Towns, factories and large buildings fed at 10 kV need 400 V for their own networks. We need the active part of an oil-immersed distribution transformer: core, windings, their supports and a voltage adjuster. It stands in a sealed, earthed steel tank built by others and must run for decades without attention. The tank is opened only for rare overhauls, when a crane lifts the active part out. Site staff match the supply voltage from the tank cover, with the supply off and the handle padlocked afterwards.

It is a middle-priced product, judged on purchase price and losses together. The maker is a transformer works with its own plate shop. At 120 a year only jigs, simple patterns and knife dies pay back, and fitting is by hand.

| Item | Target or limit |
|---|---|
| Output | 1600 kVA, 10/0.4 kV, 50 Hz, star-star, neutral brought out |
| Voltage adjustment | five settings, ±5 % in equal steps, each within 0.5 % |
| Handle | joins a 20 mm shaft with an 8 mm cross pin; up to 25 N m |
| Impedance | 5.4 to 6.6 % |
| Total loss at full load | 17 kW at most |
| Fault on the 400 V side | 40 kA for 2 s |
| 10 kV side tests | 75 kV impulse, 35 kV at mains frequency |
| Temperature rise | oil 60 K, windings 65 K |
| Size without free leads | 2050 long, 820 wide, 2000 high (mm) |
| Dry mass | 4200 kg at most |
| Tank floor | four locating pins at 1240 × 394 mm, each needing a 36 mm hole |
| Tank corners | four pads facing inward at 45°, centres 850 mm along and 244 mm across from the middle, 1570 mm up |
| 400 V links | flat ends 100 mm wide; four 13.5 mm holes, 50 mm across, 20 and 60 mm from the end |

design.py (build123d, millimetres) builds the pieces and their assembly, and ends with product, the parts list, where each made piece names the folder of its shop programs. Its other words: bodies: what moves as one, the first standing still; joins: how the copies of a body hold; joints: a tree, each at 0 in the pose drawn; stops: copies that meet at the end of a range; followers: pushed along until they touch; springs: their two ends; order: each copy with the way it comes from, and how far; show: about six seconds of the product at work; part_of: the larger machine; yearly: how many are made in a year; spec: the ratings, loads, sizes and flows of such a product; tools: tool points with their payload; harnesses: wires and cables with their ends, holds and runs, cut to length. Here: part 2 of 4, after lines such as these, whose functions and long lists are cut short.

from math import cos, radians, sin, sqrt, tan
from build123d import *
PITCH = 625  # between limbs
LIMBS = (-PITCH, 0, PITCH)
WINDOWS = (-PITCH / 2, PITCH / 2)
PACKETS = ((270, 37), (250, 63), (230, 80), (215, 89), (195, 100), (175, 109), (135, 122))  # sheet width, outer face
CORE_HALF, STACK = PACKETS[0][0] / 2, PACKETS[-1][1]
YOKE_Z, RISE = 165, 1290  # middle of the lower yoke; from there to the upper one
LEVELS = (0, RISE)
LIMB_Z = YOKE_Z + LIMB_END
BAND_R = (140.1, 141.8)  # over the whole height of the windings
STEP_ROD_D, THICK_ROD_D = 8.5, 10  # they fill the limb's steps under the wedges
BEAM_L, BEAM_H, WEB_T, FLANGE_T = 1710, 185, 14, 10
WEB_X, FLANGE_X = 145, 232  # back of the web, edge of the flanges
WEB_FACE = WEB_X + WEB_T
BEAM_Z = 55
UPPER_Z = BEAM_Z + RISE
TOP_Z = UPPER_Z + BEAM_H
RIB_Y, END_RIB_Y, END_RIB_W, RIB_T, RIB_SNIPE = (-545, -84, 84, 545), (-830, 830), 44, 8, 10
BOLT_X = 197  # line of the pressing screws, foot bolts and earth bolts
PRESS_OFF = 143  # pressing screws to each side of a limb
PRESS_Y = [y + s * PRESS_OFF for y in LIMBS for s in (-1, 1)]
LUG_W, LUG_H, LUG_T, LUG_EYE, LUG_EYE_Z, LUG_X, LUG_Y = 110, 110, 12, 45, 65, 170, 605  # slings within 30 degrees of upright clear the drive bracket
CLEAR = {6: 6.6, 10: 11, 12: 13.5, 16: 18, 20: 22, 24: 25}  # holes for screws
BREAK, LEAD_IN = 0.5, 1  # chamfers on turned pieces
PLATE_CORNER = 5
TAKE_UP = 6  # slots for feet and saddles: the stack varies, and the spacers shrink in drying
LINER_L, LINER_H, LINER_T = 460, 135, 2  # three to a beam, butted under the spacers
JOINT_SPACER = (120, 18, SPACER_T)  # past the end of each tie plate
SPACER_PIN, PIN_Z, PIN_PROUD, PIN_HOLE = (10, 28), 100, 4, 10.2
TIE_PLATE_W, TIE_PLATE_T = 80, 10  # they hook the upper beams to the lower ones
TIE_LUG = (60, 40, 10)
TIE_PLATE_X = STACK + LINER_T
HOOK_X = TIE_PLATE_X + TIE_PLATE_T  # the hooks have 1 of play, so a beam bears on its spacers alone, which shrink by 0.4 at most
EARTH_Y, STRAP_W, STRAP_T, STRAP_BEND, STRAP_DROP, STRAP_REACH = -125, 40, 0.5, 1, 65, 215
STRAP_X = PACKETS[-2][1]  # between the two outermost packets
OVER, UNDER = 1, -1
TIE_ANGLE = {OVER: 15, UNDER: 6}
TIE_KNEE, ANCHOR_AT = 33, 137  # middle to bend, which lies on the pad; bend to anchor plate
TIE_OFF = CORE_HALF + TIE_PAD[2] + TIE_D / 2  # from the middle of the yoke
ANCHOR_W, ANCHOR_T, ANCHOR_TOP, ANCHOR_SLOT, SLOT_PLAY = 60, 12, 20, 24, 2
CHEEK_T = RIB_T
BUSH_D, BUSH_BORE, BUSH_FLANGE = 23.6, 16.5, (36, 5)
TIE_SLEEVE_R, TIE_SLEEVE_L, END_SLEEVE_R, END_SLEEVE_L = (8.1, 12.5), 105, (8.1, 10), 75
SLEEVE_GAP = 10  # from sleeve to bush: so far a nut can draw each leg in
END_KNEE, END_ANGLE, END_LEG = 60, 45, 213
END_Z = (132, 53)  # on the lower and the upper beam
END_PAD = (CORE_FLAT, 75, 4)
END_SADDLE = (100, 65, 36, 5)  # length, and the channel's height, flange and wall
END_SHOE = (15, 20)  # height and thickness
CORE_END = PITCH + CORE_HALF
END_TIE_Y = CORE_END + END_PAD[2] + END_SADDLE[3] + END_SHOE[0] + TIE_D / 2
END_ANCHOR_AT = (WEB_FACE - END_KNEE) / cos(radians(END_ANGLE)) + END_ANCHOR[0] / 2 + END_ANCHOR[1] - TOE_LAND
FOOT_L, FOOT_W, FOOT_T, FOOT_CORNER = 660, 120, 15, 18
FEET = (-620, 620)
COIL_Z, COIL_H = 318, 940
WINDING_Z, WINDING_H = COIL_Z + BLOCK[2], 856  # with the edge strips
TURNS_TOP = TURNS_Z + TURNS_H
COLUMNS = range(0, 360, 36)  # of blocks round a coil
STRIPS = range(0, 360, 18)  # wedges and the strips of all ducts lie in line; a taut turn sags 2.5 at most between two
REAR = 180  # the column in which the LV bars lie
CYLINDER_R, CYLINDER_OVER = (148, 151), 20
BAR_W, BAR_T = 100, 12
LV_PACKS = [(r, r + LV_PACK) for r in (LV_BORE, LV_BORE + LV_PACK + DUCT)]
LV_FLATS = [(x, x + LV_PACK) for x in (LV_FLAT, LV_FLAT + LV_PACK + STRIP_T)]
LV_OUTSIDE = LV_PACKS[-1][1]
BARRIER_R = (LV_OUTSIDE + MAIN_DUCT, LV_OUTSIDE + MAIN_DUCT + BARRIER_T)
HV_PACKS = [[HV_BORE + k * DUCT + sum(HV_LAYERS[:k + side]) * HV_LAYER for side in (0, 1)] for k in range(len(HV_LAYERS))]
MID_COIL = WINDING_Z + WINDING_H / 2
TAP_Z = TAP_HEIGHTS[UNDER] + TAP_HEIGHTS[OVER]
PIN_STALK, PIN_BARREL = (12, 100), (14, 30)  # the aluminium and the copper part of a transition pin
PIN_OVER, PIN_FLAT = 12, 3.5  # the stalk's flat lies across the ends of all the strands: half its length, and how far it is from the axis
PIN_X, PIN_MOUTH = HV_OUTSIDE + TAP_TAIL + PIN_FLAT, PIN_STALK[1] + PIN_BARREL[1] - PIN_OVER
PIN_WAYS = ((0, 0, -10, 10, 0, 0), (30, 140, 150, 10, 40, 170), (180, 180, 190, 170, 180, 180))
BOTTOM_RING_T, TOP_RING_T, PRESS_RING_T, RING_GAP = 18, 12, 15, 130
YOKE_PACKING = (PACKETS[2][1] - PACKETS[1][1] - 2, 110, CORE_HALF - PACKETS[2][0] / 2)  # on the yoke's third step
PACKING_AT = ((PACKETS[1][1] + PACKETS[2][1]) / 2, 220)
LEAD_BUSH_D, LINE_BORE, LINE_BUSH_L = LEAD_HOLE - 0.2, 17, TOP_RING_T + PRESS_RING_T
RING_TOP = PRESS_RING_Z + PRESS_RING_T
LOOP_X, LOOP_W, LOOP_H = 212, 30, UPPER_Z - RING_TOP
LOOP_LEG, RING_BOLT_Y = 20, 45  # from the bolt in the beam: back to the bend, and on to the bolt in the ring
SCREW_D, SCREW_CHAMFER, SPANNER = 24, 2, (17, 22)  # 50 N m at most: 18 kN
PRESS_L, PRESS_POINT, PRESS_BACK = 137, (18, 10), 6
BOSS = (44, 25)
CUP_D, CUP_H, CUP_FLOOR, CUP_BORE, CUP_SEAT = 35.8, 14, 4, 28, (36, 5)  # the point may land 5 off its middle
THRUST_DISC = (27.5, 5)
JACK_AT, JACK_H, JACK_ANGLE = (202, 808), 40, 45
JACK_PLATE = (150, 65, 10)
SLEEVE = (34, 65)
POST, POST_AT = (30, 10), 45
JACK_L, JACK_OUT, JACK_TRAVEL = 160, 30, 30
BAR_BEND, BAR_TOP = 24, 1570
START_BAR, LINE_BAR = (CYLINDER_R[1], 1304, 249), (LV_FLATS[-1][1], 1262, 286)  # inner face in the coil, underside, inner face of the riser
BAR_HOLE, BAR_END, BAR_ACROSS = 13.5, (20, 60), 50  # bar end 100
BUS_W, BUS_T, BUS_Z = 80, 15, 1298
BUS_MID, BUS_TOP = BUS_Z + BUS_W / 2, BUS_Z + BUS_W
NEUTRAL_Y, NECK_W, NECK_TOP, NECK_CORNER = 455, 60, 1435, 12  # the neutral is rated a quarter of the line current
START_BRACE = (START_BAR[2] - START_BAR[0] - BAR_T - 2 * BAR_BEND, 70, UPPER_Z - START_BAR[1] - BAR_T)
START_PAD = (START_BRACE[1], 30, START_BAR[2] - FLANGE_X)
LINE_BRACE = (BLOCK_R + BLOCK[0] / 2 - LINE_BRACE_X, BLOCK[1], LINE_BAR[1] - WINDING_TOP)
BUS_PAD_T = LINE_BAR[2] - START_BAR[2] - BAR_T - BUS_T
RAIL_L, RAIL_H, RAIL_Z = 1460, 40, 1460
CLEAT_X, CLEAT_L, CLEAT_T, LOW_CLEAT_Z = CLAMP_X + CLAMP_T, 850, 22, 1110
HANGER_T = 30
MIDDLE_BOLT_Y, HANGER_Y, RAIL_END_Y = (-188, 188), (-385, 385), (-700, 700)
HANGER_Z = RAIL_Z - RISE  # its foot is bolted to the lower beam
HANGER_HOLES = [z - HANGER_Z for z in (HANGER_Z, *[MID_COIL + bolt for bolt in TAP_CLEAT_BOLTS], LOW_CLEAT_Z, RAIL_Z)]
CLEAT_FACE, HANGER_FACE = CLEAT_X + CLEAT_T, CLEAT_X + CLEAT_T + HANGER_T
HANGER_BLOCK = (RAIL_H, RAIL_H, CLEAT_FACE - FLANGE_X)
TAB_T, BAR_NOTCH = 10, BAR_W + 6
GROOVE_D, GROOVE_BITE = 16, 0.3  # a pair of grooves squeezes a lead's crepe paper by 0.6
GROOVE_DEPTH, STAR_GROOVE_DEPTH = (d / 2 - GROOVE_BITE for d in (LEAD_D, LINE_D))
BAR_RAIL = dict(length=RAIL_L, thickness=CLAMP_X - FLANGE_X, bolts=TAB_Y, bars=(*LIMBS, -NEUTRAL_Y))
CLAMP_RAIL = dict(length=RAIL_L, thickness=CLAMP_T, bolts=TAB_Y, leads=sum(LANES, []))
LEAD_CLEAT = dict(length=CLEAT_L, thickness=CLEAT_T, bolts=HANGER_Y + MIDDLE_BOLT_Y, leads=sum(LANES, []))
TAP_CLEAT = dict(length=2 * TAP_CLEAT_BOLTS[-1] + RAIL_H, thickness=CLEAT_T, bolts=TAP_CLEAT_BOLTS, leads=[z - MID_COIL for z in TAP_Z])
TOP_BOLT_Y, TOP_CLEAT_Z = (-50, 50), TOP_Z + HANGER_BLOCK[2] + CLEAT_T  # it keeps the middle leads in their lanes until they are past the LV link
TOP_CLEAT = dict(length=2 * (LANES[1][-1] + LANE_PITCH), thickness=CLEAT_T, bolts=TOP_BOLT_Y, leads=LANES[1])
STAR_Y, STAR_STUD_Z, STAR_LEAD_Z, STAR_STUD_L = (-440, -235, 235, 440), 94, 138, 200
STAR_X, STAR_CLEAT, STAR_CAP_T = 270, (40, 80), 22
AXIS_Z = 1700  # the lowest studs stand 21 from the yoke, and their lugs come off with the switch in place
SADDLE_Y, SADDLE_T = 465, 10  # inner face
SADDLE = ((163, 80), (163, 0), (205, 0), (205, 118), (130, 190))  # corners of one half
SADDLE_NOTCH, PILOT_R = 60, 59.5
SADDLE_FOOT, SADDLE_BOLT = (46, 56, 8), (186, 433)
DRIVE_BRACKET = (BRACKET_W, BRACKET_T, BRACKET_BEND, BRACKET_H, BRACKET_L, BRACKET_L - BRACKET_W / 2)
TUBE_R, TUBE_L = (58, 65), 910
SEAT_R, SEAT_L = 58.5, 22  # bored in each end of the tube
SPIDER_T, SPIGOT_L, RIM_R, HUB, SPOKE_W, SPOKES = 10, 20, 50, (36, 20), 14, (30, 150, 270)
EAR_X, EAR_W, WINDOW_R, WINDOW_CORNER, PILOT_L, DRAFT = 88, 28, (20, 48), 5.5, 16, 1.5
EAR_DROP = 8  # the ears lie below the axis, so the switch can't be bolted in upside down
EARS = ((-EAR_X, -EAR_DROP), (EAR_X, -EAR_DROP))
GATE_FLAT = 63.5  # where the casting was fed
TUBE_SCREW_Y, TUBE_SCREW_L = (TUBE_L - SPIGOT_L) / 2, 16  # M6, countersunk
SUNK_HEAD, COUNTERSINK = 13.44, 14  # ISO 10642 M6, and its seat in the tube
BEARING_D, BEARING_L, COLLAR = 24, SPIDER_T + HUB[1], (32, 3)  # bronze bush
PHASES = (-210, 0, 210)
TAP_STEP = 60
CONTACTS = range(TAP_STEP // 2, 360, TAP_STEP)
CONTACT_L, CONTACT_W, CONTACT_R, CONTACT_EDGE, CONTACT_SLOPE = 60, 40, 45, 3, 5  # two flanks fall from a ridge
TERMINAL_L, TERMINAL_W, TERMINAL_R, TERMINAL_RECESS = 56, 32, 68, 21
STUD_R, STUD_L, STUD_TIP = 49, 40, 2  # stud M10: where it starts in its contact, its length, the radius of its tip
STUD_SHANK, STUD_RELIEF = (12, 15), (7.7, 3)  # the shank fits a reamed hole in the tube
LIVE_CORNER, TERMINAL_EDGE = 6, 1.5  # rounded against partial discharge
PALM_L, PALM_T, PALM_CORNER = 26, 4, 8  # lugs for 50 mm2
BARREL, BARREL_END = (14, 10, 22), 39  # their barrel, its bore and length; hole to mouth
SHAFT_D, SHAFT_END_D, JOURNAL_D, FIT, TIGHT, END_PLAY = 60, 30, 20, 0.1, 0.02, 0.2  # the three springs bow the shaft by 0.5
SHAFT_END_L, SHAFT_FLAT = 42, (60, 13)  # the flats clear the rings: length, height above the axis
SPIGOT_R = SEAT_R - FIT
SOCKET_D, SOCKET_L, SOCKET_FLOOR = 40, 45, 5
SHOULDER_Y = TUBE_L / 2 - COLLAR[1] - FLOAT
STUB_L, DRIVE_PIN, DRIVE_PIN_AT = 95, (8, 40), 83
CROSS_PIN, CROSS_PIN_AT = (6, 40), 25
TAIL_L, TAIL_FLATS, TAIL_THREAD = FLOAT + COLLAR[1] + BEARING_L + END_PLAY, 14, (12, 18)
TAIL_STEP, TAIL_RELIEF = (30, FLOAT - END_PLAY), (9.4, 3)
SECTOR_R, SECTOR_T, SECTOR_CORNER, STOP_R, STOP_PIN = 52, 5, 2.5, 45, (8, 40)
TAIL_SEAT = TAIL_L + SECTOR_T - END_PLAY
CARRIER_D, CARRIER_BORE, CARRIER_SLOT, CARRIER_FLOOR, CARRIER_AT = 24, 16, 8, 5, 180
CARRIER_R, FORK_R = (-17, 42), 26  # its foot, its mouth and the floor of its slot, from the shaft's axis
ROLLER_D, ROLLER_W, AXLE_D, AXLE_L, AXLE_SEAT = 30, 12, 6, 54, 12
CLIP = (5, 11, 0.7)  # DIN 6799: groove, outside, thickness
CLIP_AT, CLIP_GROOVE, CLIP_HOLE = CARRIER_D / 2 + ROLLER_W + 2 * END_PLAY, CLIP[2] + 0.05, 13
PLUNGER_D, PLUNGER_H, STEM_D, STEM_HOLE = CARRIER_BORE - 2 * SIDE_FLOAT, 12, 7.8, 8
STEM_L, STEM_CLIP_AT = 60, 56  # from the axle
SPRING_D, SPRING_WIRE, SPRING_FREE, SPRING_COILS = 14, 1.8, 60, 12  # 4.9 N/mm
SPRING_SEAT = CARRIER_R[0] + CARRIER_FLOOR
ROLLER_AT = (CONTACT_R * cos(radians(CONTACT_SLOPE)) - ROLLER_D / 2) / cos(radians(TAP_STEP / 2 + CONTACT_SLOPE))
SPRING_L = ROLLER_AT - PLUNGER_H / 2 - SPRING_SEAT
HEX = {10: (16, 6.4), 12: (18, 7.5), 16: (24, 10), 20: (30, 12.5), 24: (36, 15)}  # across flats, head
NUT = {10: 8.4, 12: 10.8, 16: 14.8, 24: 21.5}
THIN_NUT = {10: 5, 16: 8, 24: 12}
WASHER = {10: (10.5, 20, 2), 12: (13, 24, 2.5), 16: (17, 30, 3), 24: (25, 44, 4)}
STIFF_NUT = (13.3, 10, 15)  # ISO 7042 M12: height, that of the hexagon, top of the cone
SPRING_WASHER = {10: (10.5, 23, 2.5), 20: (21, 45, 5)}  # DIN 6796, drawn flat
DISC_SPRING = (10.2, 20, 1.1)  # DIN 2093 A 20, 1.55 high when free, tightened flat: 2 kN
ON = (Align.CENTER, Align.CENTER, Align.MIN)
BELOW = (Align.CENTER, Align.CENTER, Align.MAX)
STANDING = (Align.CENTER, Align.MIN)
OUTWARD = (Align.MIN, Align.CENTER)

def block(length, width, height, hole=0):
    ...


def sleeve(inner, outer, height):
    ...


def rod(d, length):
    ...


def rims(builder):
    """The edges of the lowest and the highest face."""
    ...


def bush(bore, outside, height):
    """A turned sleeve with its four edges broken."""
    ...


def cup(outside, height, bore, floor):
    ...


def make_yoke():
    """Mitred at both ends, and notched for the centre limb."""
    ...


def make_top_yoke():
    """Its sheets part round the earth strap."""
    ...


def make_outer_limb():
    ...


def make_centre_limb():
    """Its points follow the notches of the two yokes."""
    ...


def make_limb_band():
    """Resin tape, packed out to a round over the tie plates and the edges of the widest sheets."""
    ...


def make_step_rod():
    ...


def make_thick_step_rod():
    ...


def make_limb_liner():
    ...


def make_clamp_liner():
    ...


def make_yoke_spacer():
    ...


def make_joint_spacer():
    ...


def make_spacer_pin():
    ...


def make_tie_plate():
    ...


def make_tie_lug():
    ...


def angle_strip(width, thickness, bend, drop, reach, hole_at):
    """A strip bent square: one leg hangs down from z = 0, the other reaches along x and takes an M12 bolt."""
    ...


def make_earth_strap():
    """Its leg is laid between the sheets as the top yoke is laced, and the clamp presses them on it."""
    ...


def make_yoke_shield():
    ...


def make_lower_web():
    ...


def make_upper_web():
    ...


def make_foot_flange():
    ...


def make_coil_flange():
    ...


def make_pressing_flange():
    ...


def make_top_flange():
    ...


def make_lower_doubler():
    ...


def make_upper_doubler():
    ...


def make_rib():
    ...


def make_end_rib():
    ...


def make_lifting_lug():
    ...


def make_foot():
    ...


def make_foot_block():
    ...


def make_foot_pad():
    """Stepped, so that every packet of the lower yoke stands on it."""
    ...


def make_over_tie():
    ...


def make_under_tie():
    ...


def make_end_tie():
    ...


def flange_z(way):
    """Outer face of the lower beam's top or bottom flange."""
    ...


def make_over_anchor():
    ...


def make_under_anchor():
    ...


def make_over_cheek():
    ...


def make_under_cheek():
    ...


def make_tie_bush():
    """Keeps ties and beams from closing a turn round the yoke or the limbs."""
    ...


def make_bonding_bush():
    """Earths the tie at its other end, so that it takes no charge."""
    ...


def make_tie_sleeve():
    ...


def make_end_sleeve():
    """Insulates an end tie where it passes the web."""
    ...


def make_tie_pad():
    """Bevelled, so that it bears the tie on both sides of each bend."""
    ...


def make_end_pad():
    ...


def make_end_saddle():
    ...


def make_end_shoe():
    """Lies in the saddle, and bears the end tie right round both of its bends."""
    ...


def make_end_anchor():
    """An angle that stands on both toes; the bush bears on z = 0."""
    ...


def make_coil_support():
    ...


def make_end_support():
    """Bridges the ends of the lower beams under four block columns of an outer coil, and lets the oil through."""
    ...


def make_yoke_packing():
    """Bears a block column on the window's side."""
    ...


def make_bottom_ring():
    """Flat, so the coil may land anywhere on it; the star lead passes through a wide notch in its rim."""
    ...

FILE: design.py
def make_line_bush():
    """Insulates the line lead from the pressing ring."""
    return bush(LINE_BORE, LEAD_BUSH_D, LINE_BUSH_L)


# ================================================================ Pressing and jack screws
def make_thrust_cup():
    """Insulates the screw, so that the strap is the ring's only bond."""
    return cup(CUP_D, CUP_H, CUP_BORE, CUP_FLOOR)


def make_thrust_disc():
    """The screw's point turns on it, and it spreads the load over the floor of the cup."""
    return rod(*THRUST_DISC)


def make_screw_boss():
    return bush(SCREW_D, *BOSS)


def spanner_screw(length, point=None):
    """M24 from its tip at z = 0, with a hexagon for the spanner that passes through the nut."""
    shoulder, start = length - SPANNER[1], point[1] if point else 0
    with BuildPart() as p:
        with Locations((0, 0, start)):
            Cylinder(SCREW_D / 2, shoulder - start, align=ON)
        chamfer(p.edges().filter_by(GeomType.CIRCLE), SCREW_CHAMFER)
        if point:
            Cylinder(point[0] / 2, start, align=ON)
            chamfer(p.edges().sort_by(Axis.Z)[0], LEAD_IN)
        with BuildSketch(Plane.XY.offset(shoulder)):
            RegularPolygon(SPANNER[0] / 2, 6, major_radius=False)
        extrude(amount=SPANNER[1])
    return p.part


def make_pressing_screw():
    return spanner_screw(PRESS_L, PRESS_POINT)


def make_jack_screw():
    return spanner_screw(JACK_L)


def make_jack_plate():
    with BuildPart() as p:
        with BuildSketch() as s:
            with Locations((0, -JACK_H)):
                Rectangle(*JACK_PLATE[:2], align=STANDING)
            fillet(s.vertices().group_by(Axis.Y)[-1], PLATE_CORNER)
            Circle(CLEAR[SCREW_D] / 2, mode=Mode.SUBTRACT)
        extrude(amount=JACK_PLATE[2])
    return p.part


def make_jack_sleeve():
    return bush(SCREW_D, *SLEEVE)


def make_jack_post():
    return block(POST[0], JACK_H - SLEEVE[0] / 2, POST[1])


# ================================================================ LV bars and lead frame
def bar_end_holes(top):
    """Bar end 100: four holes for the link to the bushing."""
    return [(s * BAR_ACROSS / 2, top - down) for s in (-1, 1) for down in BAR_END]


def cranked_bar(sizes, top, holes=()):
    """Welded along the end of the foil; it steps out under the beam and rises behind it."""
    near, under, far = sizes
    step, knee, high = near - far, under - WINDING_Z, top - WINDING_Z
    with BuildPart() as p:
        with BuildSketch(Plane.XZ) as s:
            inside, outside = ((step, knee + BAR_T), (-BAR_T, knee)), ((0, knee + BAR_T), (step - BAR_T, knee))
            Polygon((0, 0), outside[0], inside[0], (step, high), (step - BAR_T, high), outside[1], inside[1], (-BAR_T, 0), align=None)
            fillet([s.vertices().sort_by_distance(c)[0] for c in inside], BAR_BEND)
            fillet([s.vertices().sort_by_distance(c)[0] for c in outside], BAR_BEND + BAR_T)
        extrude(amount=BAR_W / 2, both=True)
        if holes:
            with Locations(Plane.YZ), Locations(*holes):
                Hole(BAR_HOLE / 2)
    return p.part


def make_start_bar():
    return cranked_bar(START_BAR, BUS_TOP)


def make_line_bar():
    return cranked_bar(LINE_BAR, BAR_TOP, bar_end_holes(BAR_TOP - WINDING_Z))


def make_start_brace():
    """Lies on the start bar between its bends, and bears under the beam's flange."""
    return block(*START_BRACE)


def make_start_pad():
    """Parts the start bar's riser from the edge of that flange."""
    return block(*START_PAD)


def make_line_brace():
    return block(*LINE_BRACE)


def make_bus_pad():
    """Parts the neutral bus from the line bar that crosses it."""
    return block(BAR_W, BUS_W, BUS_PAD_T)


def make_neutral_bus():
    return block(2 * PITCH + BAR_W, BUS_W, BUS_T)


def make_neutral_packing():
    return block(NECK_W, BUS_W, BUS_PAD_T)


def make_neutral_terminal():
    with BuildPart() as p:
        with BuildSketch() as s:
            Rectangle(BAR_W, BAR_TOP - BUS_Z, align=STANDING)
            corner = (BAR_W / 2 - NECK_W, NECK_TOP - BUS_Z)
            with Locations(corner):
                Rectangle(BAR_W, 2 * BAR_W, align=Align.MAX, mode=Mode.SUBTRACT)
            fillet(s.vertices().sort_by_distance(corner)[0], NECK_CORNER)
            with Locations(*bar_end_holes(BAR_TOP - BUS_Z)):
                Circle(BAR_HOLE / 2, mode=Mode.SUBTRACT)
        extrude(amount=BAR_T)
    return p.part


def hanging_strip(length, thickness, holes):
    """As wide as the rails, with M12 holes; the first hole is its origin."""
    with BuildPart() as p:
        with BuildSketch():
            with Locations((0, -RAIL_H / 2)):
                Rectangle(RAIL_H, length, align=STANDING)
            with Locations(*[(0, y) for y in holes]):
                Circle(CLEAR[12] / 2, mode=Mode.SUBTRACT)
        extrude(amount=thickness)
    return p.part


def make_rail_tab():
    return hanging_strip(TOP_Z - FLANGE_T - RAIL_Z + RAIL_H / 2, TAB_T, (0,))


def make_long_hanger():
    """Runs from the upper beam to the lower one, and carries the cleats of the tap leads."""
    return hanging_strip(HANGER_HOLES[-1] + RAIL_H, HANGER_T, HANGER_HOLES)


def make_hanger_block():
    return block(*HANGER_BLOCK, hole=CLEAR[12])


def rail(length, thickness, bolts, bars=(), leads=()):
    """A beech rail along x, notched on its upper face for bars or leads."""
    with BuildPart() as p:
        with BuildSketch(Plane.XZ):
            Rectangle(length, thickness, align=STANDING)
            for x in bars:
                with Locations((x, thickness)):
                    Rectangle(BAR_NOTCH, 2 * BAR_T, mode=Mode.SUBTRACT)
            for x in leads:
                with Locations((x, thickness + GROOVE_D / 2 - GROOVE_DEPTH)):
                    Circle(GROOVE_D / 2, mode=Mode.SUBTRACT)
        extrude(amount=RAIL_H / 2, both=True)
        with Locations(*[(x, 0) for x in bolts]):
            Hole(CLEAR[12] / 2)
    return p.part


def make_bar_rail():
    return rail(**BAR_RAIL)


def make_clamp_rail():
    return rail(**CLAMP_RAIL)


def make_lead_cleat():
    return rail(**LEAD_CLEAT)


def make_tap_cleat():
    return rail(**TAP_CLEAT)


def make_top_cleat():
    return rail(**TOP_CLEAT)


def star_block(length):
    """Bored for its stud; the lead lies across its upper face."""
    lead = STAR_LEAD_Z - STAR_STUD_Z
    with BuildPart() as p:
        with Locations((0, lead / 2)):
            Box(*STAR_CLEAT, length, align=ON)
        Hole(CLEAR[10] / 2)
        with Locations(Plane.YZ), Locations((lead, length + GROOVE_D / 2 - STAR_GROOVE_DEPTH)):
            Hole(GROOVE_D / 2)
    return p.part


def make_star_cleat():
    return star_block(STAR_X - WEB_FACE)


def make_star_cap():
    return star_block(STAR_CAP_T)


# ================================================================ Tap changer
def make_saddle_plate():
    axis = AXIS_Z - TOP_Z
    with BuildPart() as p:
        with BuildSketch() as s:
            Polygon(*SADDLE, *[(-x, z) for x, z in SADDLE[::-1]], align=None)
            fillet(s.vertices().filter_by(lambda v: v.Y > 0), PLATE_CORNER)
            SlotCenterPoint((0, axis + SADDLE_NOTCH), (0, axis), 2 * SADDLE_NOTCH, mode=Mode.SUBTRACT)
            with Locations((0, axis)), Locations(*EARS):
                Circle(10 / 2, mode=Mode.SUBTRACT)
        extrude(amount=SADDLE_T)
    return p.part


def make_saddle_foot():
    with BuildPart() as p:
        with BuildSketch():
            Rectangle(*SADDLE_FOOT[:2], align=STANDING)
            with Locations((0, SADDLE_Y - SADDLE_BOLT[1])):
                SlotCenterToCenter(TAKE_UP, CLEAR[12], mode=Mode.SUBTRACT)
        extrude(amount=SADDLE_FOOT[2])
    return p.part


def make_drive_bracket():
    return angle_strip(*DRIVE_BRACKET)  # takes the angle drive of the cover's padlocked handle


def make_switch_tube():
    with BuildPart() as p:
        Cylinder(TUBE_R[1], TUBE_L)
        Hole(TUBE_R[0])
        with Locations(*[up(s * TUBE_L / 2) for s in (-1, 1)]):
            Cylinder(SEAT_R, 2 * SEAT_L, mode=Mode.SUBTRACT)
        wall = Plane.YZ.offset(TUBE_R[1]).location
        depth = 2 * (TUBE_R[1] - TUBE_R[0])
        with Locations(*[Pos(0, 0, z) * Rot(0, 0, a) * wall for z in PHASES for a in CONTACTS]):
            Hole(STUD_SHANK[0] / 2, depth)
        with Locations(*[Pos(0, 0, s * TUBE_SCREW_Y) * Rot(0, 0, a) * wall for s in (-1, 1) for a in SPOKES]):
            CounterSinkHole(CLEAR[6] / 2, COUNTERSINK / 2, depth, 90)
    return p.part


def spider_flange():
    with BuildSketch() as s:
        Circle(TUBE_R[1])
        with Locations((0, -EAR_DROP)):
            SlotCenterToCenter(2 * EAR_X, EAR_W)
        fillet([v for v in s.vertices() if abs(v.X) < TUBE_R[1]], WINDOW_CORNER)
    return s.sketch


def spider_windows():
    with BuildSketch() as s:
        Circle(WINDOW_R[1])
        Circle(WINDOW_R[0], mode=Mode.SUBTRACT)
        with PolarLocations(0, len(SPOKES), SPOKES[0]):
            Rectangle(TUBE_R[1], SPOKE_W, align=OUTWARD, mode=Mode.SUBTRACT)
        fillet(s.vertices(), WINDOW_CORNER)
    return s.sketch


def make_spider():
    """A casting that closes the tube and bears the shaft; oil passes between its spokes."""
    with BuildPart() as p:
        extrude(up(-SPIDER_T) * spider_flange(), SPIDER_T, dir=Z, taper=DRAFT)
        Cylinder(PILOT_R, PILOT_L, align=ON)  # lies in the saddle
        with BuildSketch(Plane.XY.offset(PILOT_L)):
            Circle(HUB[0] / 2)
        extrude(amount=HUB[1] - PILOT_L, taper=DRAFT)
        extrude(up(-SPIDER_T) * spider_windows(), SPIDER_T + PILOT_L, dir=Z, taper=-DRAFT, mode=Mode.SUBTRACT)
        split(bisect_by=Plane.XZ.offset(GATE_FLAT), keep=Keep.BOTTOM)
        with Locations((0, 0, -SPIDER_T)):
            Cylinder(SPIGOT_R, SPIGOT_L, align=BELOW)
            Cylinder(RIM_R, SPIGOT_L, align=BELOW, mode=Mode.SUBTRACT)
        Hole(BEARING_D / 2)
        chamfer(p.edges().group_by(Axis.Z)[0] + p.edges().group_by(Axis.Z)[-1].sort_by(SortBy.RADIUS)[:1], BREAK)
        with Locations(*EARS):
            Hole(CLEAR[10] / 2)
        with Locations((0, -STOP_R)):
            Hole(STOP_PIN[0] / 2)
        with Locations(*[Pos(0, 0, -SPIDER_T - SPIGOT_L / 2) * Rot(0, 0, a) * Plane.YZ.offset(SPIGOT_R).location for a in SPOKES]):
            Hole(6 / 2, SPIDER_T)
    return p.part


def make_shaft_bush():
    """Its collar lies inside the spider: it takes the thrust, and the bush can't work out in hot oil."""
    with BuildPart() as p:
        Cylinder(BEARING_D / 2 + TIGHT, BEARING_L, align=ON)
        Cylinder(COLLAR[0] / 2, COLLAR[1], align=BELOW)
        Hole(JOURNAL_D / 2)
        chamfer(rims(p), BREAK)
    return p.part


def make_fixed_contact():
    """Its back lies in the tube's bore; the rings roll over the ridge at z = 0, which tips them toward a tap."""
    half, deep = CONTACT_W / 2, TUBE_R[1] - CONTACT_R
    eave = half * tan(radians(CONTACT_SLOPE))
    with BuildPart() as p:
        with BuildSketch(Plane.YZ):
            Polygon((0, 0), (half, eave), (half, deep), (-half, deep), (-half, eave), align=None)
        extrude(amount=CONTACT_L / 2, both=True)
        fillet(p.edges() - p.edges().group_by(Axis.Z)[-1], CONTACT_EDGE)
        with Locations(Plane.YZ), Locations((0, -CONTACT_R)):
            Cylinder(TUBE_R[0], TUBE_L, mode=Mode.INTERSECT)
        with Locations((0, 0, STUD_R - CONTACT_R)):
            Cylinder(STUD_SHANK[0] / 2, deep, align=ON, mode=Mode.SUBTRACT)
    return p.part


def make_terminal_stud():
    """Silver-brazed into its contact, so that no current passes a joint which is clamped over the paper tube."""
    (shank, shank_l), (root, relief) = STUD_SHANK, STUD_RELIEF
    with BuildPart() as p:
        with Locations((0, 0, shank_l + relief)):
            Cylinder(10 / 2, STUD_L - shank_l - relief, align=ON)
        fillet(p.edges().sort_by(Axis.Z)[-1], STUD_TIP)
        Cylinder(root / 2, shank_l + relief, align=ON)
        Cylinder((shank - FIT) / 2, shank_l, align=ON)
        chamfer(p.edges().sort_by(Axis.Z)[0], BREAK)
    return p.part


def make_terminal_plate():
    """Spreads the force of the disc spring, which follows the tube's wall as it shrinks."""
    with BuildPart() as p:
        with BuildSketch():
            RectangleRounded(TERMINAL_L, TERMINAL_W, LIVE_CORNER)
        extrude(amount=-TUBE_R[1])
        fillet(p.edges().group_by(Axis.Z)[-1], TERMINAL_EDGE)
        with Locations(Plane.YZ), Locations((0, -TERMINAL_R)):
            Cylinder(TUBE_R[1], TUBE_L, mode=Mode.SUBTRACT)
        CounterBoreHole(CLEAR[10] / 2, TERMINAL_RECESS / 2, DISC_SPRING[2])
    return p.part


def make_switch_shaft():
    """Pocketed for the three carriers, and turned down for the two stubs."""
    end, pin = SHOULDER_Y - SOCKET_FLOOR, SHOULDER_Y - CROSS_PIN_AT
    with BuildPart() as p:
        Cylinder((SHAFT_END_D - FIT) / 2, 2 * end)
        chamfer(p.edges().filter_by(GeomType.CIRCLE), LEAD_IN)
        Cylinder(SHAFT_D / 2, 2 * (end - SHAFT_END_L))
        with Locations(Plane.XZ), Locations((0, -pin), (0, pin)):
            Hole(CROSS_PIN[0] / 2)
        with Locations(*[Pos(0, 0, z) * Rot(0, -90, 0) for z in PHASES]):
            with Locations((0, 0, SHAFT_FLAT[1])):
                Box(SHAFT_FLAT[0], SHAFT_D, SHAFT_D, align=ON, mode=Mode.SUBTRACT)
            with Locations((0, 0, CARRIER_R[0])):
                Cylinder(CARRIER_D / 2, SHAFT_D, align=ON, mode=Mode.SUBTRACT)
            Hole(CLIP_HOLE / 2)
    return p.part


def stub(journal):
    """A socket for the insulating shaft below z = 0, a journal above."""
    with BuildPart() as p:
        Cylinder(SOCKET_D / 2, SOCKET_L, align=BELOW)
        with Locations((0, 0, -SOCKET_FLOOR)):
            Cylinder(SHAFT_END_D / 2, SOCKET_L, align=BELOW, mode=Mode.SUBTRACT)
        chamfer(rims(p), LEAD_IN)
        Cylinder((JOURNAL_D - FIT) / 2, journal, align=ON)
        with Locations(Plane.XZ), Locations((0, -CROSS_PIN_AT)):
            Hole(CROSS_PIN[0] / 2)
    return p.part


def make_drive_stub():
    with BuildPart() as p:
        add(stub(STUB_L))
        chamfer(p.edges().sort_by(Axis.Z)[-1], LEAD_IN)
        with Locations(Plane.XZ), Locations((0, DRIVE_PIN_AT)):
            Hole(DRIVE_PIN[0] / 2)
    return p.part


def make_tail_stub():
    with BuildPart() as p:
        add(stub(TAIL_SEAT))
        Cylinder(TAIL_STEP[0] / 2, TAIL_STEP[1], align=ON)
        with Locations((0, 0, TAIL_L)), GridLocations(TAIL_FLATS - FIT + JOURNAL_D, 0, 2, 1):
            Box(JOURNAL_D, JOURNAL_D, SECTOR_T, align=ON, mode=Mode.SUBTRACT)
        with Locations((0, 0, TAIL_SEAT)):
            Cylinder(TAIL_RELIEF[0] / 2, TAIL_RELIEF[1], align=ON)
        with Locations((0, 0, TAIL_SEAT + TAIL_RELIEF[1])):
            Cylinder(TAIL_THREAD[0] / 2, TAIL_THREAD[1] - TAIL_RELIEF[1], align=ON)
        chamfer(p.edges().sort_by(Axis.Z)[-1], (TAIL_THREAD[0] - TAIL_RELIEF[0]) / 2)
    return p.part


def make_stop_sector():
    """Its flanks meet the stop pin two taps to either side of the middle one."""
    with BuildPart() as p:
        with BuildSketch() as s:
            Circle(SECTOR_R)
            for side, hand in ((1, Align.MIN), (-1, Align.MAX)):
                with Locations(Rot(0, 0, side * 2 * TAP_STEP) * Pos(side * STOP_PIN[0] / 2, 0)):
                    Rectangle(2 * SECTOR_R, 3 * SECTOR_R, align=(hand, Align.CENTER), mode=Mode.INTERSECT)
            Circle(HUB[0] / 2)
            fillet([v for edge in s.edges().filter_by(GeomType.LINE) for v in edge.vertices()], SECTOR_CORNER)
            RectangleRounded(TAIL_FLATS, JOURNAL_D, SECTOR_CORNER, mode=Mode.SUBTRACT)
        extrude(amount=SECTOR_T)
    return p.part


def make_contact_carrier():
    """A cup for spring and plunger, forked for the axle; the spring presses it into its pocket in the shaft."""
    foot, mouth = CARRIER_R
    with BuildPart() as p:
        with Locations((0, 0, foot)):
            Cylinder((CARRIER_D - FIT) / 2, mouth - foot, align=ON)
        with Locations((0, 0, SPRING_SEAT)):
            Cylinder(CARRIER_BORE / 2, mouth - foot, align=ON, mode=Mode.SUBTRACT)
        chamfer(rims(p), BREAK)
        Hole(STEM_HOLE / 2)
        with Locations((0, 0, FORK_R)):
            Box(CARRIER_D, CARRIER_SLOT, mouth, align=ON, mode=Mode.SUBTRACT)
    return p.part


def make_plunger():
    """Its stem slides in the carrier's floor, and a clip behind that keeps it in."""
    with BuildPart() as p:
        Cylinder(PLUNGER_D / 2, PLUNGER_H)
        chamfer(p.edges().filter_by(GeomType.CIRCLE), BREAK)
        Cylinder(STEM_D / 2, STEM_L, align=BELOW)
        chamfer(p.edges().sort_by(Axis.Z)[0], BREAK)
        with BuildSketch(Plane.XZ):
            with Locations((CLIP[0] / 2, -STEM_CLIP_AT - CLIP_GROOVE / 2)):
                Rectangle(STEM_D, CLIP_GROOVE, align=OUTWARD)
        revolve(axis=Axis.Z, mode=Mode.SUBTRACT)
        with Locations(Plane.YZ):
            Hole(AXLE_D / 2)
    return p.part


def make_ring_axle():
    with BuildPart() as p:
        Cylinder((AXLE_D - FIT) / 2, AXLE_L)
        chamfer(p.edges().filter_by(GeomType.CIRCLE), BREAK)
        Cylinder((AXLE_D + TIGHT) / 2, AXLE_SEAT)  # pressed into the plunger
        with BuildSketch(Plane.XZ):
            with Locations(*[(CLIP[0] / 2, s * (CLIP_AT + CLIP_GROOVE / 2)) for s in (-1, 1)]):
                Rectangle(AXLE_D, CLIP_GROOVE, align=OUTWARD)
        revolve(axis=Axis.Z, mode=Mode.SUBTRACT)
    return p.part


def make_contact_ring():
    with BuildPart() as p:
        Cylinder(ROLLER_D / 2, ROLLER_W, align=ON)
        chamfer(p.edges().filter_by(GeomType.CIRCLE), LEAD_IN)
        Hole(AXLE_D / 2)
    return p.part


def make_contact_spring():
    """The room that it fills. It presses with 86 N between two contacts and 117 N over one, and so is the shaft's detent too."""
    return sleeve(SPRING_D / 2 - SPRING_WIRE, SPRING_D / 2, SPRING_L)


# ================================================================ Standard parts
def hexagon(d, height):
    flats = HEX[d][0]
    corner = flats / sqrt(3)
    bevel = 0.8 * (corner - flats / 2)
    with BuildPart() as p:
        Cylinder(corner + 0.1, height, align=ON)
        chamfer(p.edges().filter_by(GeomType.CIRCLE), bevel)
        with BuildSketch():
            RegularPolygon(corner, 6)
        extrude(amount=height, mode=Mode.INTERSECT)
    return p.part


def make_bolt(d, length):
    with BuildPart() as p:
        add(hexagon(d, HEX[d][1]))
        Cylinder(d / 2, length, align=BELOW)
    return p.part


def make_sunk_screw(d, length):
    high = (SUNK_HEAD - d) / 2
    with BuildPart() as p:
        Cone(d / 2, SUNK_HEAD / 2, high, align=BELOW)
        Cylinder(d / 2, length, align=BELOW)
        with BuildSketch():
            RegularPolygon(d / 3, 6, major_radius=False)
        extrude(amount=-high, mode=Mode.SUBTRACT)
    return p.part


def make_nut(d, heights=NUT):
    with BuildPart() as p:
        add(hexagon(d, heights[d]))
        Hole(d / 2)
    return p.part


def make_stiff_nut():
    height, flats, top = STIFF_NUT
    with BuildPart() as p:
        add(hexagon(12, flats))
        with Locations((0, 0, flats)):
            Cone(HEX[12][0] / 2 - BREAK, top / 2, height - flats, align=ON)
        Hole(12 / 2)
    return p.part


def make_washer(d):
    bore, outside, thickness = WASHER[d]
    return sleeve(bore / 2, outside / 2, thickness)


def make_spring_washer(d):
    bore, outside, thickness = SPRING_WASHER[d]
    return sleeve(bore / 2, outside / 2, thickness)


def make_disc_spring():
    bore, outside, thickness = DISC_SPRING
    return sleeve(bore / 2, outside / 2, thickness)


def make_stud(d, length):
    with BuildPart() as p:
        Cylinder(d / 2, length, align=BELOW)
    return p.part


def make_transition_pin():
    """Its stalk is welded at z = 0; the barrel is drawn filled by its lead."""
    with BuildPart() as p:
        with Locations((0, 0, -PIN_OVER)):
            Cylinder(PIN_STALK[0] / 2, PIN_STALK[1], align=ON)
        with Locations((0, 0, PIN_MOUTH)):
            Cylinder(PIN_BARREL[0] / 2, PIN_BARREL[1], align=BELOW)
        with Locations(Plane.YZ.offset(PIN_FLAT)):
            Box(PIN_STALK[0], 2 * PIN_OVER, PIN_STALK[0], align=ON, mode=Mode.SUBTRACT)
    return p.part


def make_grooved_pin(d, length):
    with BuildPart() as p:
        Cylinder(d / 2, length, align=ON)
        chamfer(p.edges().filter_by(GeomType.CIRCLE), d / 10)
        with BuildSketch(), PolarLocations(d / 2, 3, 60):  # the ridges beside the grooves, 0.25 over size, are left off
            Rectangle(d / 10, d / 10, rotation=45)
        extrude(amount=length, mode=Mode.SUBTRACT)
    return p.part


def make_cable_lug(d):
    (outside, bore, length), (hole, width, _) = BARREL, WASHER[d]
    with BuildPart() as p:
        with BuildSketch() as palm:
            Rectangle(PALM_L, width)
            fillet(palm.vertices().group_by(Axis.X)[0], PALM_CORNER)
            Circle(hole / 2, mode=Mode.SUBTRACT)
        extrude(amount=PALM_T)
        with BuildSketch(Plane.YZ.offset(PALM_L / 2)):
            Rectangle(width, PALM_T, align=STANDING)
        with BuildSketch(Plane.YZ.offset(BARREL_END - length)) as barrel:
            RectangleRounded(outside, outside, bore / 2, align=STANDING)  # as crimped
        loft()
        extrude(barrel.sketch, amount=length)
    return p.part


def make_clip():
    groove, outside, thickness = CLIP
    with BuildPart() as p:
        with BuildSketch():
            Circle(outside / 2)
            Circle(groove / 2, mode=Mode.SUBTRACT)
            Rectangle(outside, 0.8 * groove, align=OUTWARD, mode=Mode.SUBTRACT)
        extrude(amount=thickness)
    return p.part


# ================================================================ Places
X, Y, Z = Vector(1, 0, 0), Vector(0, 1, 0), Vector(0, 0, 1)
BOTH = (-1, 1)
SIDES = (Rot(0, 0, 0), Rot(0, 0, 180))  # front, rear
BEAMS = [(level, Pos(0, 0, rise) * side) for level, rise in enumerate(LEVELS) for side in SIDES]  # lower pair, upper pair
COILS = [Pos(0, y, 0) for y in LIMBS]


def aim(point, z_dir, x_dir):
    return Plane(point, x_dir, z_dir).location


def up(distance):
    return Pos(0, 0, distance)


def front(x, y, z):
    """An upright piece whose thickness runs toward +x."""
    return aim((x, y, z), X, Y)


def rear(distance, y, z):
    """An upright piece behind the core whose thickness runs toward -x."""
    return aim((-distance, y, z), -X, -Y)


def across(x, y, z, thickness, way=OVER):
    """An upright piece square to the beams, centred on y."""
    return aim((x, y + way * thickness / 2, z), -way * Y, X)


def tie_leg(y, way):
    """On a lower tie's axis at the back of its anchor plate, z toward the nut."""
    return Pos(TIE_KNEE, y, YOKE_Z + way * TIE_OFF) * Rot(0, way * TIE_ANGLE[way], 0) * aim((ANCHOR_AT, 0, 0), X, way * Z)


def end_leg(level, end):
    """On an end tie's axis at the face of its anchor, z toward the nut."""
    return Pos(END_KNEE, end * END_TIE_Y, BEAM_Z + END_Z[level]) * Rot(0, 0, -end * END_ANGLE) * aim((END_ANCHOR_AT, 0, 0), X, end * Y)


def web_back(level, end):
    """On the back of a beam's web, at an outer limb: x toward that end, y toward the coils."""
    way = end * (UNDER if level else OVER)
    return aim((WEB_X - TIE_LUG[2] * (way > 0), end * PITCH, YOKE_Z), way * X, end * Y)


def radial(angle, y, radius=0):
    """In the tap changer: z points away from the shaft, x along it."""
    return Pos(0, y, AXIS_Z) * Rot(0, -angle, 0) * front(radius, 0, 0)


def axial(end, distance, x=0, z=0):
    """In the tap changer: z points along the shaft toward that end, y up."""
    return aim((x, end * distance, AXIS_Z + z), end * Y, -end * X)


FLIP = Rot(0, 180, 0)
LEGS = {way: [b * tie_leg(y, way) for _, b in BEAMS for y in WINDOWS] for way in (OVER, UNDER)}
CHEEKS = {way: [b * across(0, y + s * (ANCHOR_W + CHEEK_T) / 2, flange_z(way), CHEEK_T, way) for _, b in BEAMS for y in WINDOWS for s in BOTH] for way in (OVER, UNDER)}
TIES = {way: [aim((0, y, YOKE_Z + rise + way * TIE_OFF), -way * Y, X) for rise in LEVELS for y in WINDOWS] for way in (OVER, UNDER)}
END_LEGS = [b * end_leg(level, end) for level, b in BEAMS for end in BOTH]
YOKE_ENDS = [b * aim((0, -CORE_END, BEAM_Z + END_Z[level]), -Y, X) for level, b in BEAMS]
DOUBLERS = [b * web_back(level, end) for level, b in BEAMS for end in BOTH]
BUSHES = [leg * up(ANCHOR_T) for leg in LEGS[OVER] + LEGS[UNDER]] + END_LEGS
TIE_SEATS = [bush * up(BUSH_FLANGE[1]) for bush in BUSHES]
FOOT_SPOTS = [side * Pos(BOLT_X, y) for side in SIDES for y in FEET]
PRESS_SPOTS = [side * Pos(BOLT_X, y) for side in SIDES for y in PRESS_Y]
# The faces under the washers of each ring strap: on the ring, under the flange, on the flange.
RING_SEATS = [c * Pos(LOOP_X, RING_BOLT_Y, RING_TOP + STRAP_T) for c in COILS]
LOOP_SEATS = [c * Pos(LOOP_X, 0, UPPER_Z - STRAP_T) * FLIP for c in COILS]
FLANGE_SEATS = [c * Pos(LOOP_X, 0, UPPER_Z + FLANGE_T) for c in COILS]
JACKS = [side * Pos(JACK_AT[0], end * JACK_AT[1], TOP_Z + JACK_H) * Rot(0, 0, end * JACK_ANGLE) * front(0, 0, 0) for side in SIDES for end in BOTH]
EARTH_SPOTS = [side * Pos(BOLT_X, EARTH_Y, TOP_Z) for side in SIDES]
EARTH_SEATS = [EARTH_SPOTS[0], EARTH_SPOTS[1] * up(STRAP_T)]
SADDLE_SPOTS = [Pos(s * SADDLE_BOLT[0], end * SADDLE_BOLT[1], TOP_Z) for end in BOTH for s in BOTH]
STARS = [front(0, y, STAR_STUD_Z) for y in STAR_Y]
TUBE_SPOTS = [radial(a, end * TUBE_SCREW_Y, TUBE_R[1] - (COUNTERSINK - SUNK_HEAD) / 2) for end in BOTH for a in SPOKES]
TERMINALS = [radial(a, y) for y in PHASES for a in CONTACTS]
LOWEST = CONTACTS.index(270)
LUG_TURNS = (0, 90, 90, 180, -90, 0)  # each lug's way round its stud, from +y; phase C mirrors it
LUGS = [t * up(TERMINAL_R + THIN_NUT[10]) * Rot(0, 0, turn) for t, turn in zip(TERMINALS, (*LUG_TURNS, *LUG_TURNS, *[180 - a for a in LUG_TURNS]))]
CARRIERS = [radial(CARRIER_AT, y) for y in PHASES]
AXLE_ENDS = [Pos(0, y) * axial(end, 0, -ROLLER_AT) for y in PHASES for end in BOTH]
COIL_ENDS = [c * up(z) for c in COILS for z in (WINDING_Z, TURNS_TOP)]
TOP_COLUMNS = [a for a in COLUMNS if a != REAR]
BAR_EDGES = (REAR - STRIPS.step, REAR + STRIPS.step)
OFF_FLAT = dict(zip(BAR_EDGES, BOTH))  # in the LV duct these two strips stand a degree aside, clear of the flat
# The strips of each duct in a coil: angle, and inner face.
INNER_DUCT = [(a, CYLINDER_R[1]) for a in STRIPS if a not in (REAR, *BAR_EDGES)]
MAIN_DUCTS = [(a, LV_OUTSIDE) for a in STRIPS if a != REAR] + [(a, BARRIER_R[1]) for a in STRIPS]
OIL_DUCTS = ([(a + OFF_FLAT.get(a, 0), (LV_FLATS if a == REAR else LV_PACKS)[0][1]) for a in STRIPS]
             + [(a, r) for _, r in HV_PACKS[:-1] for a in STRIPS] + [(REAR, LINE_BAR[0] + BAR_T)])
BAR_STRIPS = [c * Rot(0, 0, a) * front(CYLINDER_R[1], 0, MID_COIL) * Rot(0, 0, 180 * (a < REAR)) for c in COILS for a in BAR_EDGES]

GUIDES = (0, REAR)  # these wedges can't be driven past the hooks of the tie plates: they are glued on first, nose up, and guide the coil
WEDGES = [c * Rot(0, 0, a) * front(BAND_R[1], 0, MID_COIL) * Rot(0, 0, 180 * (a in GUIDES)) for c in COILS for a in STRIPS]
# The inner corners of the limb's steps that lie under a wedge.
NARROW_STEPS, WIDE_STEPS = ((TIE_PLATE_X, TIE_PLATE_W / 2), (PACKETS[0][1], PACKETS[1][0] / 2)), ((PACKETS[-2][1], PACKETS[-1][0] / 2),)
PINS = [c * Pos(-PIN_X, 0, z) * Rot(way - 90, 0, 0) for c, ways in zip(COILS, PIN_WAYS) for z, way in zip(TAP_Z, ways)]
WINDOW_SIDES = ((1,), BOTH, (-1,))  # of each coil
SUPPORT_SPOTS = [c * Pos(s * BOLT_X, t * PRESS_OFF, BEAM_Z + BEAM_H) for c, ways in zip(COILS, WINDOW_SIDES) for s in BOTH for t in (0, *ways)]
EAR_SPOTS = [axial(end, SADDLE_Y - SPIDER_T, *ear) * FLIP for end in BOTH for ear in EARS]
# Through bolts M12: the face under the head's washer, and the grip.
RAIL_BOLTS, HANGER_BOLTS, MIDDLE_BOLTS = ([(rear(face, y, RAIL_Z), face - FLANGE_X + TAB_T) for y in ys]
                                          for face, ys in ((CLEAT_X, RAIL_END_Y), (HANGER_FACE, HANGER_Y), (CLEAT_FACE, MIDDLE_BOLT_Y)))
CLEAT_BOLTS = [(rear(HANGER_FACE, y, HANGER_Z + z), 2 * CLEAT_T + HANGER_T) for z in HANGER_HOLES[1:-1] for y in HANGER_Y]
PINCH_BOLTS = [(rear(CLEAT_FACE, y, LOW_CLEAT_Z), 2 * CLEAT_T) for y in MIDDLE_BOLT_Y]
SADDLE_BOLTS = [(spot * up(SADDLE_FOOT[2]), SADDLE_FOOT[2] + FLANGE_T) for spot in SADDLE_SPOTS]
BLOCK_BOLTS = [(up(-RISE) * head, grip) for head, grip in HANGER_BOLTS]
TOP_BOLTS = [(Pos(-BOLT_X, y, TOP_CLEAT_Z + CLEAT_T), 2 * CLEAT_T + HANGER_BLOCK[2] + FLANGE_T) for y in TOP_BOLT_Y]
THROUGH_BOLTS = RAIL_BOLTS + HANGER_BOLTS + BLOCK_BOLTS + MIDDLE_BOLTS + CLEAT_BOLTS + PINCH_BOLTS + SADDLE_BOLTS + TOP_BOLTS
W10, W12, W16, W24 = (thickness for _, _, thickness in WASHER.values())
S10, S20 = (thickness for _, _, thickness in SPRING_WASHER.values())
BOND_LUG = EARTH_SEATS[0] * up(W12 + NUT[12]) * Rot(0, 0, 90)


def at(piece, places):
    return [place * piece for place in places]


def in_ducts(strips):
    return [c * Rot(0, 0, a) * front(r, 0, MID_COIL) for c in COILS for a, r in strips]


def in_steps(corners, d):
    return [c * side * Pos(x + d / 2, s * (y + d / 2), WINDING_Z) for side in SIDES for c in COILS for x, y in corners for s in BOTH]


if __name__ == "__main__":
    assembly = Compound(children=[
        up(YOKE_Z) * make_yoke(),  # Yoke-1
        up(YOKE_Z + RISE) * make_top_yoke(),  # Top yoke-1
        *at(make_outer_limb(), [side * Pos(0, -PITCH, LIMB_Z) for side in SIDES]),  # Outer limb
        up(LIMB_Z) * make_centre_limb(),  # Centre limb-1
        *at(make_limb_band(), [c * up(WINDING_Z) for c in COILS]),  # Limb band
        *at(make_step_rod(), in_steps(NARROW_STEPS, STEP_ROD_D)),  # Step rod
        *at(make_thick_step_rod(), in_steps(WIDE_STEPS, THICK_ROD_D)),  # Thick step rod
        *at(make_limb_liner(), [c * side * front(STACK, 0, LIMB_Z) for side in SIDES for c in COILS]),  # Limb liner
        *at(make_clamp_liner(), [b * front(STACK, y, YOKE_Z) for _, b in BEAMS for y in (-LINER_L, 0, LINER_L)]),  # Clamp liner
        *at(make_yoke_spacer(), [b * front(TIE_PLATE_X, y, YOKE_Z) for _, b in BEAMS for y in WINDOWS]),  # Yoke spacer
        *at(make_joint_spacer(), [b * front(TIE_PLATE_X, y, YOKE_Z + (level - 0.5) * (LINER_H - JOINT_SPACER[1])) for level, b in BEAMS for y in LIMBS]),  # Joint spacer
        *at(make_spacer_pin(), [b * front(WEB_FACE + PIN_PROUD - SPACER_PIN[1], y, BEAM_Z + PIN_Z) for _, b in BEAMS for y in WINDOWS]),  # Spacer pin
        *at(make_tie_plate(), [c * side * front(TIE_PLATE_X, 0, LIMB_Z) for side in SIDES for c in COILS]),  # Tie plate
        *at(make_tie_lug(), [b * front(WEB_X - TIE_LUG[2], 0, YOKE_Z + (0.5 - level) * TIE_LUG[1]) for level, b in BEAMS]),  # Tie lug
        *at(make_tie_lug(), [c * side * front(HOOK_X, 0, LIMB_Z + s * (RISE + TIE_LUG[1]) / 2) for side in SIDES for c in COILS for s in BOTH]),  # Tie lug
        SIDES[1] * Pos(STRAP_X, EARTH_Y, TOP_Z + STRAP_T) * make_earth_strap(),  # Earth strap-1
        EARTH_SPOTS[0] * up(-FLANGE_T) * FLIP * make_bolt(12, 45),  # Earth bolt-1
        EARTH_SPOTS[1] * up(-FLANGE_T) * FLIP * make_bolt(12, 30),  # Strap bolt-1
        *at(make_washer(12), EARTH_SEATS),  # Earth washer
        EARTH_SEATS[0] * up(W12) * make_nut(12),  # Earth nut-1
        BOND_LUG * make_cable_lug(12),  # Earth lug-1
        BOND_LUG * up(PALM_T) * make_washer(12),  # Earth washer-3
        *at(make_stiff_nut(), [BOND_LUG * up(PALM_T + W12), EARTH_SEATS[1] * up(W12)]),  # Earth lock nut
        up(YOKE_Z + RISE + CORE_HALF) * make_yoke_shield(),  # Yoke shield-1

        *at(make_lower_web(), [side * front(WEB_X, 0, BEAM_Z) for side in SIDES]),  # Lower web
        *at(make_foot_flange(), [side * Pos(WEB_X, 0, BEAM_Z) for side in SIDES]),  # Foot flange
        *at(make_coil_flange(), [side * Pos(WEB_X, 0, BEAM_Z + BEAM_H - FLANGE_T) for side in SIDES]),  # Coil flange
        *at(make_upper_web(), [side * front(WEB_X, 0, UPPER_Z) for side in SIDES]),  # Upper web
        *at(make_pressing_flange(), [side * Pos(WEB_X, 0, UPPER_Z) for side in SIDES]),  # Pressing flange
        *at(make_top_flange(), [side * Pos(WEB_X, 0, TOP_Z - FLANGE_T) for side in SIDES]),  # Top flange
        *at(make_lower_doubler(), DOUBLERS[:4]),  # Lower doubler
        *at(make_upper_doubler(), DOUBLERS[4:]),  # Upper doubler
        *at(make_rib(), [b * across(WEB_FACE, y, BEAM_Z + FLANGE_T, RIB_T) for _, b in BEAMS for y in RIB_Y]),  # Rib
        *at(make_end_rib(), [side * across(WEB_FACE, y, UPPER_Z + FLANGE_T, RIB_T) for side in SIDES for y in END_RIB_Y]),  # End rib
        *at(make_lifting_lug(), [side * front(LUG_X, end * LUG_Y, TOP_Z) for side in SIDES for end in BOTH]),  # Lifting lug
        *at(make_foot(), [Pos(0, y) for y in FEET]),  # Foot
        *at(make_foot_pad(), [Pos(0, y, FOOT_T) for y in FEET]),  # Foot pad
        *at(make_foot_block(), [spot * up(FOOT_T) for spot in FOOT_SPOTS]),  # Foot block
        *at(make_spring_washer(20), [spot * up(BEAM_Z + FLANGE_T) for spot in FOOT_SPOTS]),  # Foot washer
        *at(make_bolt(20, 45), [spot * up(BEAM_Z + FLANGE_T + S20) for spot in FOOT_SPOTS]),  # Foot bolt

        *at(make_over_tie(), TIES[OVER]),  # Over tie
        *at(make_under_tie(), TIES[UNDER]),  # Under tie
        *at(make_tie_pad(), [aim((0, y, YOKE_Z + rise + way * CORE_HALF), way * Z, X) for rise in LEVELS for way in (OVER, UNDER) for y in WINDOWS]),  # Tie pad
        *at(make_over_anchor(), LEGS[OVER]),  # Over anchor
        *at(make_under_anchor(), LEGS[UNDER]),  # Under anchor
        *at(make_over_cheek(), CHEEKS[OVER]),  # Over cheek
        *at(make_under_cheek(), CHEEKS[UNDER]),  # Under cheek
        *at(make_tie_sleeve(), [leg * up(-SLEEVE_GAP - TIE_SLEEVE_L) for leg in LEGS[OVER] + LEGS[UNDER]]),  # Tie sleeve
        *at(make_end_sleeve(), [leg * up(-ANCHOR_T - SLEEVE_GAP - END_SLEEVE_L) for leg in END_LEGS]),  # End sleeve
        *at(make_tie_bush(), BUSHES[::2]),  # Tie bush
        *at(make_bonding_bush(), BUSHES[1::2]),  # Bonding bush
        *at(make_end_pad(), YOKE_ENDS),  # End pad
        *at(make_end_saddle(), [end * up(END_PAD[2]) for end in YOKE_ENDS]),  # End saddle
        *at(make_end_shoe(), [end * Pos(0, END_SHOE[1] / 2, END_PAD[2] + END_SADDLE[3]) * Rot(90, 0, 0) for end in YOKE_ENDS]),  # End shoe
        *at(make_end_tie(), [end * up(END_TIE_Y - CORE_END) * Rot(90, 0, 0) for end in YOKE_ENDS]),  # End tie
        *at(make_end_anchor(), END_LEGS),  # End anchor
        *at(make_washer(16), TIE_SEATS),  # Tie washer
        *at(make_nut(16), [seat * up(W16) for seat in TIE_SEATS]),  # Tie nut
        *at(make_nut(16, THIN_NUT), [seat * up(W16 + NUT[16]) for seat in TIE_SEATS]),  # Tie lock nut

        *at(make_coil_support(), SUPPORT_SPOTS),  # Coil support
        *at(make_end_support(), [side * Pos(0, PITCH, BEAM_Z + BEAM_H) for side in SIDES[::-1]]),  # End support
        *at(make_yoke_packing(), [c * Pos(s * PACKING_AT[0], t * PACKING_AT[1], YOKE_Z + CORE_HALF - YOKE_PACKING[2]) for c, ways in zip(COILS, WINDOW_SIDES) for s in BOTH for t in ways]),  # Yoke packing
        *at(make_bottom_ring(), [c * up(COIL_Z - BOTTOM_RING_T) for c in COILS]),  # Bottom ring
